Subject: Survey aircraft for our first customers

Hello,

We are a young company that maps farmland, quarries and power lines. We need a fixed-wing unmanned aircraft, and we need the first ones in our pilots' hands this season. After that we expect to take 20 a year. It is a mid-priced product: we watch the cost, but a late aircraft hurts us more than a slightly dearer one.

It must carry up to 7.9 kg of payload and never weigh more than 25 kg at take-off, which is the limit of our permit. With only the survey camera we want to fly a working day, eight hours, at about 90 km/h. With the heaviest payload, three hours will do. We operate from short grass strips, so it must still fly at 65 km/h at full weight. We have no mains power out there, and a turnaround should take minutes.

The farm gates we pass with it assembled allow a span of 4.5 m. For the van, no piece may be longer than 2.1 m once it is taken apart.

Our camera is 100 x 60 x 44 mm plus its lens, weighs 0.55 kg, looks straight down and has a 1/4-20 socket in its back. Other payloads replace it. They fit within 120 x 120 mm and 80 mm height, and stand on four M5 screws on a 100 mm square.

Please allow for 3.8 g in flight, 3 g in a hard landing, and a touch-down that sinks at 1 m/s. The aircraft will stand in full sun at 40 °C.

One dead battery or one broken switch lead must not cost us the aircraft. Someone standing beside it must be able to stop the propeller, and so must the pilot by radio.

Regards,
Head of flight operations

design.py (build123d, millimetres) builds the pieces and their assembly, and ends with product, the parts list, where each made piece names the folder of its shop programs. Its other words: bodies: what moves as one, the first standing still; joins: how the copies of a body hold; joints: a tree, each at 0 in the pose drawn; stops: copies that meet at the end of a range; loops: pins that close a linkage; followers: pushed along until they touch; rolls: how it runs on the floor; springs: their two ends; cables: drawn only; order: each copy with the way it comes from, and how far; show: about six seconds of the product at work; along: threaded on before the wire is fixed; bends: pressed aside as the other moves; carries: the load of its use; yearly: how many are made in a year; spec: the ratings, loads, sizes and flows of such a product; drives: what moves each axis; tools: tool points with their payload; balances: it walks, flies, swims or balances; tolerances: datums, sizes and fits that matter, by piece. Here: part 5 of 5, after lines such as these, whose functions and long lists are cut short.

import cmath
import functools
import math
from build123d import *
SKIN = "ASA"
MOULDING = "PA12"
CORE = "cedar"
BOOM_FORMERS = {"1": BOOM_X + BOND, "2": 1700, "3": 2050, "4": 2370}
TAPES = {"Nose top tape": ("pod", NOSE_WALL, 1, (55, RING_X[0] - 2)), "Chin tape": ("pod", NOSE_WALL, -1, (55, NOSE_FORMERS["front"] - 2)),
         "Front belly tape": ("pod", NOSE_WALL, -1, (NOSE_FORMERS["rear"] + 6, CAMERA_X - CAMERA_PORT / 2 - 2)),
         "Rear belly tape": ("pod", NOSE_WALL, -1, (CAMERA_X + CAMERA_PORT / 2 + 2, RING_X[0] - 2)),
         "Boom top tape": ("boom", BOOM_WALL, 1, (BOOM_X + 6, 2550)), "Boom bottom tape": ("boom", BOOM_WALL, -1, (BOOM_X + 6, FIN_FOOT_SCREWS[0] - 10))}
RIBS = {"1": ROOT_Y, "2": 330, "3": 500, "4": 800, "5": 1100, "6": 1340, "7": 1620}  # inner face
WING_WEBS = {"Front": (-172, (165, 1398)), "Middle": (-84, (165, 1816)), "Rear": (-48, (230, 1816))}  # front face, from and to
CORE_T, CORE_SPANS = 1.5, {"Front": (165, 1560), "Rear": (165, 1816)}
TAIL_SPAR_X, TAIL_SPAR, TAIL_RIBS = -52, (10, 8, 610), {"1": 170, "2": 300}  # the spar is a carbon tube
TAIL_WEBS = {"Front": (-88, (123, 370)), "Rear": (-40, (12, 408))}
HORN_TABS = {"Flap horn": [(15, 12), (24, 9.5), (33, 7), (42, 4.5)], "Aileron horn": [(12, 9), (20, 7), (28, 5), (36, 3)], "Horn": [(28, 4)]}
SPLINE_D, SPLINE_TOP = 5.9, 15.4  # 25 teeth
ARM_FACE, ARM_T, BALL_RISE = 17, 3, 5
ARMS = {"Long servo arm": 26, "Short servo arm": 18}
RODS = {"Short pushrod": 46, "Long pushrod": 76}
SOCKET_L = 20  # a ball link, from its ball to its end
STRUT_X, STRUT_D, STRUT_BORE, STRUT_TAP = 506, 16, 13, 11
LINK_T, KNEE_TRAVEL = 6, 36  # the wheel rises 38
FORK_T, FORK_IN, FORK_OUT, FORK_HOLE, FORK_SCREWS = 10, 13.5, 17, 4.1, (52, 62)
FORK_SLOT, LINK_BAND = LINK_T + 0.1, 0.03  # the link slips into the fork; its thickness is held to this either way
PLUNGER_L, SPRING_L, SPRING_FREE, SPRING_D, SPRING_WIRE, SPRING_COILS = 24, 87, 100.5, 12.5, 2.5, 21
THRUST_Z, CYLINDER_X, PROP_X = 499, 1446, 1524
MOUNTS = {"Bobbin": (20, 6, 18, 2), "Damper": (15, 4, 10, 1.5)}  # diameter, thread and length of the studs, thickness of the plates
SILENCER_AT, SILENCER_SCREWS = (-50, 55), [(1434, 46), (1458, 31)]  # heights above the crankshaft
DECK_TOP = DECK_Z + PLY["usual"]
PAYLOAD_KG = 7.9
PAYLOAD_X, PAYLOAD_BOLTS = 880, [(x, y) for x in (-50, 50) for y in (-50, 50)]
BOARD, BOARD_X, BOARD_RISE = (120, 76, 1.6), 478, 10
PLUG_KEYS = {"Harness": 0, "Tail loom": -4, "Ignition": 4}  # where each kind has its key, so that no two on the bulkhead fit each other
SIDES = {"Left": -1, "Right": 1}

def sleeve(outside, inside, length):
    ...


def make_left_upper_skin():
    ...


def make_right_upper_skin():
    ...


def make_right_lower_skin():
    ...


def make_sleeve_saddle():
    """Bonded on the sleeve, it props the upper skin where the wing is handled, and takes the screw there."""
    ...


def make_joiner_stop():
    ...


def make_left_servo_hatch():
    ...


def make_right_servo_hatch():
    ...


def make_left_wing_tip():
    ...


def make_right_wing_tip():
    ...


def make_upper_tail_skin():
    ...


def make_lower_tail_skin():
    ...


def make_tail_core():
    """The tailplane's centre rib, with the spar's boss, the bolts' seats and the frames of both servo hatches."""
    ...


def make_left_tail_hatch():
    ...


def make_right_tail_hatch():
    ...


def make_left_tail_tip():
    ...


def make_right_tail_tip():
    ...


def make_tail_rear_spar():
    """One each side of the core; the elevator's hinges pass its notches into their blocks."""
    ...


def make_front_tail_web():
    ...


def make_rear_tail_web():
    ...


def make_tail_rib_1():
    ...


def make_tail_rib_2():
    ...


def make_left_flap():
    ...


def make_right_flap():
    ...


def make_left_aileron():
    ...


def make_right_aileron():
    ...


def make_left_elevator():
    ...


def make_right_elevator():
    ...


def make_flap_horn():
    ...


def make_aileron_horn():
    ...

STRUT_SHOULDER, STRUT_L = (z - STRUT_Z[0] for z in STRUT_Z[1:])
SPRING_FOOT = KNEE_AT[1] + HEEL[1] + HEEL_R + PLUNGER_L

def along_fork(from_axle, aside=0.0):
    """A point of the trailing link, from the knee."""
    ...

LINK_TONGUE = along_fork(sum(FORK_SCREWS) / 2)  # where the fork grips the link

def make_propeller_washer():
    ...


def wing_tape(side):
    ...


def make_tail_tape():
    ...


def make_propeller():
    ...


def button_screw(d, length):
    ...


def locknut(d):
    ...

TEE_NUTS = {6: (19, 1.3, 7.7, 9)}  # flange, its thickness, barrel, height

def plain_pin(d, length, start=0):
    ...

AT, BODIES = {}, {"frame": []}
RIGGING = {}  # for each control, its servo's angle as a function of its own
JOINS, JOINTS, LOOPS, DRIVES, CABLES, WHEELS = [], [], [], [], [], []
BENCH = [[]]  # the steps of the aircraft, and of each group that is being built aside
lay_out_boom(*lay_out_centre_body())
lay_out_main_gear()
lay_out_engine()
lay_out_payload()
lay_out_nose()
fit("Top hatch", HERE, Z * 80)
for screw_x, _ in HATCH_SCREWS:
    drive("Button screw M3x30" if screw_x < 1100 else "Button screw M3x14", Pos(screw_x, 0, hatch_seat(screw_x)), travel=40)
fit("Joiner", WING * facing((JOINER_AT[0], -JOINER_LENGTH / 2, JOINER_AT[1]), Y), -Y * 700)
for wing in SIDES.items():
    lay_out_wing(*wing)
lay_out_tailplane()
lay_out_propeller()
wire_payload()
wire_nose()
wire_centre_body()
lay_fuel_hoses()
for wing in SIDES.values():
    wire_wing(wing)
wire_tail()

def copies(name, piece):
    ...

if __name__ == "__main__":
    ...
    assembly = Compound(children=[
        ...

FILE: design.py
        *copies("Joiner stop", make_joiner_stop()),  # Joiner stop
        *copies("Sleeve saddle", make_sleeve_saddle()),  # Sleeve saddle
        *copies("Left upper skin", make_left_upper_skin()),  # Left upper skin
        *copies("Left wing tip", make_left_wing_tip()),  # Left wing tip
        *copies("Left flap", make_left_flap()),  # Left flap
        *copies("Flap horn", make_flap_horn()),  # Flap horn
        *copies("Left servo hatch", make_left_servo_hatch()),  # Left servo hatch
        *copies("Left aileron", make_left_aileron()),  # Left aileron
        *copies("Aileron horn", make_aileron_horn()),  # Aileron horn
        *copies("Button screw M4x16", button_screw(4, 16)),  # Button screw M4x16
        *copies("Right lower skin", make_right_lower_skin()),  # Right lower skin
        *copies("Right wing tape", wing_tape(1)),  # Right wing tape
        *copies("Right upper skin", make_right_upper_skin()),  # Right upper skin
        *copies("Right wing tip", make_right_wing_tip()),  # Right wing tip
        *copies("Right flap", make_right_flap()),  # Right flap
        *copies("Right servo hatch", make_right_servo_hatch()),  # Right servo hatch
        *copies("Right aileron", make_right_aileron()),  # Right aileron
        *copies("Lower tail skin", make_lower_tail_skin()),  # Lower tail skin
        *copies("Tail tape", make_tail_tape()),  # Tail tape
        *copies("Tail core", make_tail_core()),  # Tail core
        *copies("Tail spar", sleeve(*TAIL_SPAR)),  # Tail spar
        *copies("Tail rib 1", make_tail_rib_1()),  # Tail rib 1
        *copies("Tail rib 2", make_tail_rib_2()),  # Tail rib 2
        *copies("Front tail web", make_front_tail_web()),  # Front tail web
        *copies("Rear tail web", make_rear_tail_web()),  # Rear tail web
        *copies("Tail rear spar", make_tail_rear_spar()),  # Tail rear spar
        *copies("Upper tail skin", make_upper_tail_skin()),  # Upper tail skin
        *copies("Left tail tip", make_left_tail_tip()),  # Left tail tip
        *copies("Left elevator", make_left_elevator()),  # Left elevator
        *copies("Left tail hatch", make_left_tail_hatch()),  # Left tail hatch
        *copies("Long pushrod", plain_pin(3, RODS["Long pushrod"], -RODS["Long pushrod"])),  # Long pushrod
        *copies("Right tail tip", make_right_tail_tip()),  # Right tail tip
        *copies("Right elevator", make_right_elevator()),  # Right elevator
        *copies("Right tail hatch", make_right_tail_hatch()),  # Right tail hatch
        *copies("Button screw M5x22", button_screw(5, 22)),  # Button screw M5x22
        *copies("Propeller", make_propeller()),  # Propeller
        *copies("Propeller washer", make_propeller_washer()),  # Propeller washer
        *copies("Locknut M8", locknut(8)),  # Locknut M8
    ])

BLUE, WHITE = "#1e3350 paint", "white paint"
ENGINE = "two-stroke petrol aero motor 28 cc, 2.6 kW at 8600 rpm, with carburettor and timing sensor, reverse-running, propeller shaft M8 left-hand"
SERVO = "hobby servo standard 60 g, digital, 180 deg, 2 N m and 2.7 A stalled at 7.4 V"
THIN_SERVO = "wing servo 10 mm, digital, metal gears, 1 N m and 1.6 A stalled at 7.4 V"


def made(material, finish, *names, **more):
    return {name: {"folder": name.lower().replace(" ", "_"), "material": material, "finish": finish, **more} for name in names}


def bought(what, material, finish, grams, *threads):
    return {"bought": what, "material": material, "finish": finish, "grams": grams, **({"threads": list(threads)} if threads else {})}


def thread(male, d, start, end, pitch=None):
    return {"male": male, "d": d, "pitch": pitch or {3: 0.5, 4: 0.7, 5: 0.8, 6: 1, 8: 1.25}[d], "from": list(start), "to": list(end)}

def rubber_mount(kind, what, rubber, stud_grams, rubber_grams):
    _, d, length, _ = MOUNTS[kind]
    return {kind + " stud": bought(what, "mild steel", "zinc steel", stud_grams, thread(True, d, (0, 0, 0), (0, 0, -length))), kind + " rubber": bought(what, rubber, "black rubber", rubber_grams)}


def controls(flaps=0, elevators=0, **angles):
    """The angles of all nine servos for these angles of the controls."""
    angles.update(left_flap=flaps, right_flap=flaps, left_elevator=elevators, right_elevator=elevators)
    return {name + " servo": rigged(angles.get(name.replace(" ", "_"), 0)) for name, rigged in RIGGING.items()}


def both(name):
    return [f"{side} {name}" for side in SIDES]


STANDARDS = {"Cap screw": "ISO4762", "Button screw": "ISO7380", "Tapping screw": "TAPPING", "Locknut": "ISO10511", "Nut": "ISO4032", "Set screw": "ISO4026", "Dowel": "ISO2338"}

product = {
    "name": "Mk3 unmanned aircraft",
    "yearly": 20,
    "pieces": {
        **made(SKIN, BLUE, *both("nose shell"), *both("boom shell"), *both("lower skin"), "Lower tail skin"),
        **made(SKIN, WHITE, *both("upper skin"), "Upper tail skin"),
        **made(MOULDING, BLUE, "Centre body", "Keel", "Top hatch", "Fin cap", "Fin hatch", "Tail core", *both("servo hatch"), *both("tail hatch"), *both("wing tip"), *both("tail tip")),
        **made(MOULDING, "dark grey plastic", "Joint ring", "Port ring", "Lower gear floor", "Plate guide", "Fin frame", "Screw pad", "Hinge block", "Throttle bracket",
               "Fin root", "Front fin rib", "Rear fin rib", "Servo tray", "Sleeve saddle"),
        **made(CORE, WHITE, *both("flap"), *both("aileron"), *both("elevator")),
        **made(CORE, BLUE, "Rudder"),
        **made("plywood", "plywood", "Front nose former", "Rear nose former", "Upper gear floor", "Servo spacer", "Firewall", "Ignition shelf",
               "Tank tray", "Bulkhead", "Payload plate", "Payload rail", *(f"Boom former {k}" for k in BOOM_FORMERS), "Fin spar", "Fin post", *(f"Wing rib {k}" for k in RIBS),
               "Spar web", "Rear spar", "Sleeve packer", "Joiner stop", "Hatch frame", "Tail rear spar", *(f"Tail rib {k}" for k in TAIL_RIBS)),
        **made("foam", "dark grey foam", "Tank pad"),
        **made("foam", "#e6dcb4 foam", *(f"{which} wing web" for which in WING_WEBS), *(f"{which} tail web" for which in TAIL_WEBS),
               *(f"{which} skin core" for which in CORE_SPANS)),  # rigid PVC foam
        **made("HDPE", "#e8e2cc plastic", "Fuel tank"),
        **made("FR4", "green", "Power board"),
        **made("aluminium 7075-T6", "aluminium", "Main leg", "Gear plate", "Trailing link", "Nose fork", "Knee"),
        **made("aluminium 7075-T6", "aluminium", "Nose strut", threads=[thread(False, 5, (0, 0, STRUT_L), (0, 0, STRUT_L - STRUT_TAP))]),
        **made("aluminium 6061-T6", "aluminium", "Main hub", "Nose hub", "Steering housing", "Strut cap", "Bearing spacer", "Tapped bar", "Strap bush", "Outer wheel spacer", "Inner wheel spacer", "Lock pin", "Pitot bush",
               "Engine plate", "Propeller washer"),
        **made("aluminium 6061-T6", "black anodised", *HORN_TABS, "Steering arm", "Engine standoff", "Camera plate", "Avionics tray"),
        **made("stainless steel 304", "blackened steel", "Joint strap"),
        **made("alloy steel 42CrMo4", "zinc steel", "Main axle"),  # from bar that comes hardened and tempered
        **made("brass C360", "brass", "Plunger"),
        **made("brass C260", "brass", "Pitot tube"),
        **made("spring steel", "spring steel", "Strut spring"),
        "Joiner": bought("carbon tube 30 x 27 x 1000", "carbon fibre", "black plastic", 208),
        "Joiner sleeve": bought("carbon sleeve tube 32.2 x 30.2 x 352", "carbon fibre", "black plastic", 53),
        "Boom tube": bought("carbon tube 32 x 29 x 1328", "carbon fibre", "black plastic", 296),
        "Tail spar": bought("carbon tube 10 x 8 x 610", "carbon fibre", "black plastic", 27),
        **{name: bought("pultruded carbon strip 12 x 3 x 1536", "carbon fibre", "black plastic", 85) for name in ("Spar cap", "Upper spar cap")},
        **{name: bought("woven glass seam tape, laid in epoxy", "glass fibre", "#dfe6d8 plastic", grams) for name, grams in
           (*zip(TAPES, (8, 3.5, 1.4, 1.7, 15, 12)), *((name, 28) for name in both("wing tape")), ("Tail tape", 2.8))},
        "Servo case": bought(SERVO, "pa6, glass-filled", "black plastic", 58.8),
        "Servo output": bought(SERVO, "brass", "brass", 1.2, thread(False, 3, (0, 0, SPLINE_TOP), (0, 0, SPLINE_TOP - 5.2))),
        "Thin servo case": bought(THIN_SERVO, "aluminium", "black anodised", 27),
        "Thin servo output": bought(THIN_SERVO, "steel", "steel", 1.2, thread(False, 3, (0, 0, SPLINE_TOP), (0, 0, SPLINE_TOP - 5.2))),
        **{name: bought(f"servo arm {reach} mm, 25 teeth, tapped M3", "aluminium", "black anodised", 2.5, thread(False, 3, (reach, 0, ARM_FACE), (reach, 0, ARM_FACE - ARM_T)))
           for name, reach in ARMS.items()},
        "Ball link socket": bought("ball link M3 with ball stud", "PA6", "black plastic", 0.6, thread(False, 3, (SOCKET_L, 0, 0), (6.5, 0, 0))),
        "Ball link stud": bought("ball link M3 with ball stud", "brass", "brass", 1, thread(True, 3, (0, 0, -BALL_RISE), (0, 0, -BALL_RISE - 3.5))),
        **{name: {"bought": f"ROD M3x{length}"} for name, length in RODS.items()},
        **{name: bought("pinned hinge point 3 mm, barbed", "PA6", "white plastic", 0.2) for name in ("Hinge fork", "Hinge tongue")},
        "Strut buffer": bought("polyurethane buffer rod 6.5 x 50, 95 Shore A", "rubber PU", "#b8502a plastic", 2),
        "Main tyre": bought("foam-cored rubber tyre 118 x 32", "rubber", "black rubber", 95),
        "Nose tyre": bought("foam-cored rubber tyre 76 x 24", "rubber", "black rubber", 34),
        **{f"{where} bearing {ring} ring": {"bought": f"BEARING {size}"} for where, size in (("Main", 696), ("Nose", 684), ("Steering", 6901)) for ring in ("inner", "outer")},  # each wheel bearing is the sealed type, 2RS
        "Crankcase": bought(ENGINE, "aluminium", "aluminium", 300),
        "Cylinder": bought(ENGINE, "aluminium", "aluminium", 290, *(thread(False, 4, (x, -25, z), (x, -15, z)) for x, z in SILENCER_SCREWS)),
        "Carburettor": bought(ENGINE, "aluminium", "aluminium", 80),
        "Throttle lever": bought(ENGINE, "steel", "zinc steel", 7, thread(False, 3, (ARMS["Short servo arm"], 0, ARM_FACE), (ARMS["Short servo arm"], 0, ARM_FACE - ARM_T))),
        "Plug cap": bought(ENGINE, "steel", "stainless steel", 25),
        "Plug boot": bought(ENGINE, "plastic", "#d8424a plastic", 4),
        "Crankshaft": bought(ENGINE, "steel", "blackened steel", 240, thread(True, 8, (PROP_X + 16, 0, 0), (PROP_X + 36, 0, 0))),
        "Drive washer": bought(ENGINE, "aluminium", "#cfc030 paint", 16),
        "Silencer": bought("silencer for 28 cc two-stroke, with tail pipe", "aluminium", "#cfcbc2 paint", 85),
        "Propeller": bought("two-blade carbon propeller 445 x 250, right-hand (clockwise from behind), bore 8", "carbon fibre", "#8d8b82 plastic", 75),
        **rubber_mount("Bobbin", "rubber buffer mount 20 x 15 M6, two studs 18 mm, silicone, 55 Shore A", "silicone", 8.6, 3.9),  # silicone, for the silencer's heat
        **rubber_mount("Damper", "silicone gel vibration mount 15 x 15 M4, two studs 10 mm, 5 N/mm", "silicone", 2.9, 2.4),
        "Ignition unit": bought("capacitor ignition unit 6 to 14 V, 0.8 A", "aluminium", "aluminium", 104),
        "Tank stopper": bought("expanding tank stopper 22 with pick-up and vent nipples", "rubber NBR", "black rubber", 14),
        "Clunk": bought("weighted felt filter clunk 14 for petrol, hose 3", "brass", "brass", 12),
        "Header tank": bought("bubble-trap header tank 60 ml for petrol, with felt centre pick-up and three nipples, hose 3", "PA6", "#e8e2cc plastic", 22),
        "Vent pipe": bought("fuel vent pipe 4 x 3 x 34, hose 3", "brass", "brass", 1.6),
        "Grommet": bought("grommet for a hole of 16 in a wall of 11.5", "rubber NBR", "black rubber", 2),
        "Plate grommet": bought("silicone grommet for a hole of 14 in a wall of 4", "silicone", "black rubber", 1),
        "Port glass": bought("optical window 58 x 2", "glass", "clear", 13),
        "Filler valve": bought("fuel filler valve, hose 3, with cap", "aluminium", "aluminium", 6),
        "Filler cap": bought("fuel filler valve, hose 3, with cap", "plastic", "black plastic", 4),
        "Switch": bought("sealed toggle switch M6, on-off, DPST, gold over silver contacts, 3 A 30 V", "steel", "chrome", 5, thread(True, 6, (0, 0, 0), (0, 0, 8), 0.75)),
        "Switch nut": {"bought": "ISO4035 M6x0.75"},
        "Battery pack": bought("lithium polymer pack 2S 7.4 V 12 Ah 30 A, with protection board and thermistor", "lithium polymer", "#2b5fb4 plastic", 530),
        "Autopilot": bought("autopilot with inertial sensors and barometer, 14 outputs, 5 V 2.5 W", "plastic", "#e07a20 plastic", 75),
        "Satellite receiver": bought("precision satellite positioning receiver 5 V 1 W, with event input", "plastic", "dark grey plastic", 30),
        "Satellite antenna": bought("active satellite antenna 48", "plastic", "white plastic", 35),
        "Transponder": bought("air-traffic broadcast transponder 5 V 0.5 W, with aerial", "plastic", "#b02020 plastic", 26),
        "Receiver": bought("2.4 GHz control receiver 5 V 0.5 W, with aerial", "plastic", "black plastic", 18),
        "Modem": bought("900 MHz data modem 5 V 4 W, with aerial", "aluminium", "aluminium", 35),
        "Airspeed sensor": bought("airspeed sensor 5 V 0.1 W", "plastic", "black plastic", 6),
        "Camera": bought("survey camera 7.4 V 4 W with 35 mm lens, remote shutter and flash contacts, 1/4-20 socket", "magnesium", "black plastic", 550, thread(False, 6.35, (0, 0, 0), (0, 0, -8), 1.27)),
        "Camera screw": bought("camera screw 1/4-20 x 8", "steel", "stainless steel", 4, thread(True, 6.35, (0, 0, 0), (0, 0, -8), 1.27)),
        **{f"{kind} {half}": bought(f"sealed latching {what} {half} IP67, 14 poles, 5 A, key {key}", "PA6", f"{colour} plastic", 4)
           for kind, key, colour in zip(PLUG_KEYS, "ABC", ("#2f8f4e", "#2b5fb4", "#b02020")) for half, what in (("plug", "cable"), ("socket", "panel"))},
        "Bulkhead seal": bought("closed-cell NBR sponge seal strip 4 x 4 x 770, self-adhesive, ends bonded", "rubber NBR", "black rubber", 3),
        **{name: bought("hook-and-loop strap 16", "fabric", "black fabric", grams) for name, grams in (("Battery strap", 3), ("Ignition strap", 2), ("Header strap", 2), ("Tank strap", 7))},
        "Board standoff": bought("hexagon standoff M3 x 10, female-female, 5.5 across flats, brass", "brass", "brass", 1.76,
                                 *(thread(False, 3, (0, 0, z), (0, 0, BOARD_RISE / 2)) for z in (0, BOARD_RISE))),
        **{f"Tee nut M{d}": bought(f"tee nut M{d} x {high}, four prongs, steel", "mild steel", "zinc steel", d / 2, thread(False, d, (0, 0, t - high), (0, 0, t))) for d, (_, t, _, high) in TEE_NUTS.items()},
        "Knee screw": bought("shoulder screw 4 x 10, M3, 12.9", "alloy steel 12.9", "blackened steel", 2.1, thread(True, 3, (0, 0, -1.5), (0, 0, -7))),
        "Axle clip": {"bought": "DIN6799 5"},
        **{f"Insert M{d}": {"bought": f"INSERT M{d}x{2 * d - 2}"} for d in (3, 4, 5)},
        **{name: {"bought": f"{standard} {name.split()[-1]}", "finish": "stainless steel"} for name in AT for kind, standard in STANDARDS.items() if name.startswith(kind)},
        "Button screw M4x14": {"bought": "ISO7380 M4x14", "finish": "zinc steel"},  # grade 10.9
        "Locknut M8": bought("nylon-insert locknut M8, left-hand", "steel", "zinc steel", 5, thread(False, 8, (0, 0, 0), (0, 0, 9.2))),
    },
    "bodies": BODIES,
    "joins": JOINS,
    "joints": sorted(JOINTS, key=lambda joint: ["frame", "nose steering", "nose fork", joint["on"]].index(joint["on"])),
    "loops": LOOPS,
    "stops": [{"joint": "nose fork", "at": at, "between": ["Trailing link-1", "Nose strut-1"]} for at in (0, KNEE_TRAVEL)],
    "followers": [{"joint": "plunger", "between": ["Plunger-1", "Trailing link-1"], "toward": -1}],
    "bends": [["Strut buffer-1", "Plunger-1"]],
    "springs": [{"copy": "Strut spring-1", "from": ["nose steering", [STRUT_X, 0, SPRING_FOOT + SPRING_L]], "to": ["plunger", [STRUT_X, 0, SPRING_FOOT]]}],
    "rolls": {"along": [-1, 0, 0], "wheels": WHEELS},
    "drives": DRIVES,
    "tools": [{"on": "Payload plate-1", "at": [PAYLOAD_X, 0, DECK_TOP], "payload_kg": PAYLOAD_KG}],
    "balances": True,
    "cables": CABLES,
    "order": BENCH[0],
    "show": [
        {"move": {**controls(left_aileron=-19, right_aileron=14, elevators=19, rudder=24, nose_steering=-28), "propeller": 360}, "seconds": 0.9},
        {"move": {**controls(left_aileron=14, right_aileron=-19, elevators=-19, rudder=-24, nose_steering=28), "propeller": 900}, "seconds": 1.2},
        {"move": {**controls(flaps=34), "propeller": 1440}, "seconds": 0.9},
        {"move": {**controls(flaps=15, throttle=74), "propeller": 2520, "roll": 200}, "seconds": 1, "steady": True},
        {"move": {**controls(flaps=15, throttle=74, elevators=-15), "propeller": 5400, "roll": 1200}, "seconds": 2, "steady": True}],
    "tolerances": {"Trailing link": {"general": "ISO 2768-mK", "datums": [[*LINK_TONGUE, 0], [0, 0, LINK_T / 2], [*along_fork(FORK_SCREWS[0]), LINK_T / 2]],
                                     "features": [{"at": [*LINK_TONGUE, LINK_T], "place": LINK_BAND}]}},
    "carries": [{"on": ["Payload plate-1"], "newtons": round(PAYLOAD_KG * 9.81)}],
    "spec": {"size": [2894, 4000, 657], "grams": 13550, "volts": 7.4},
}
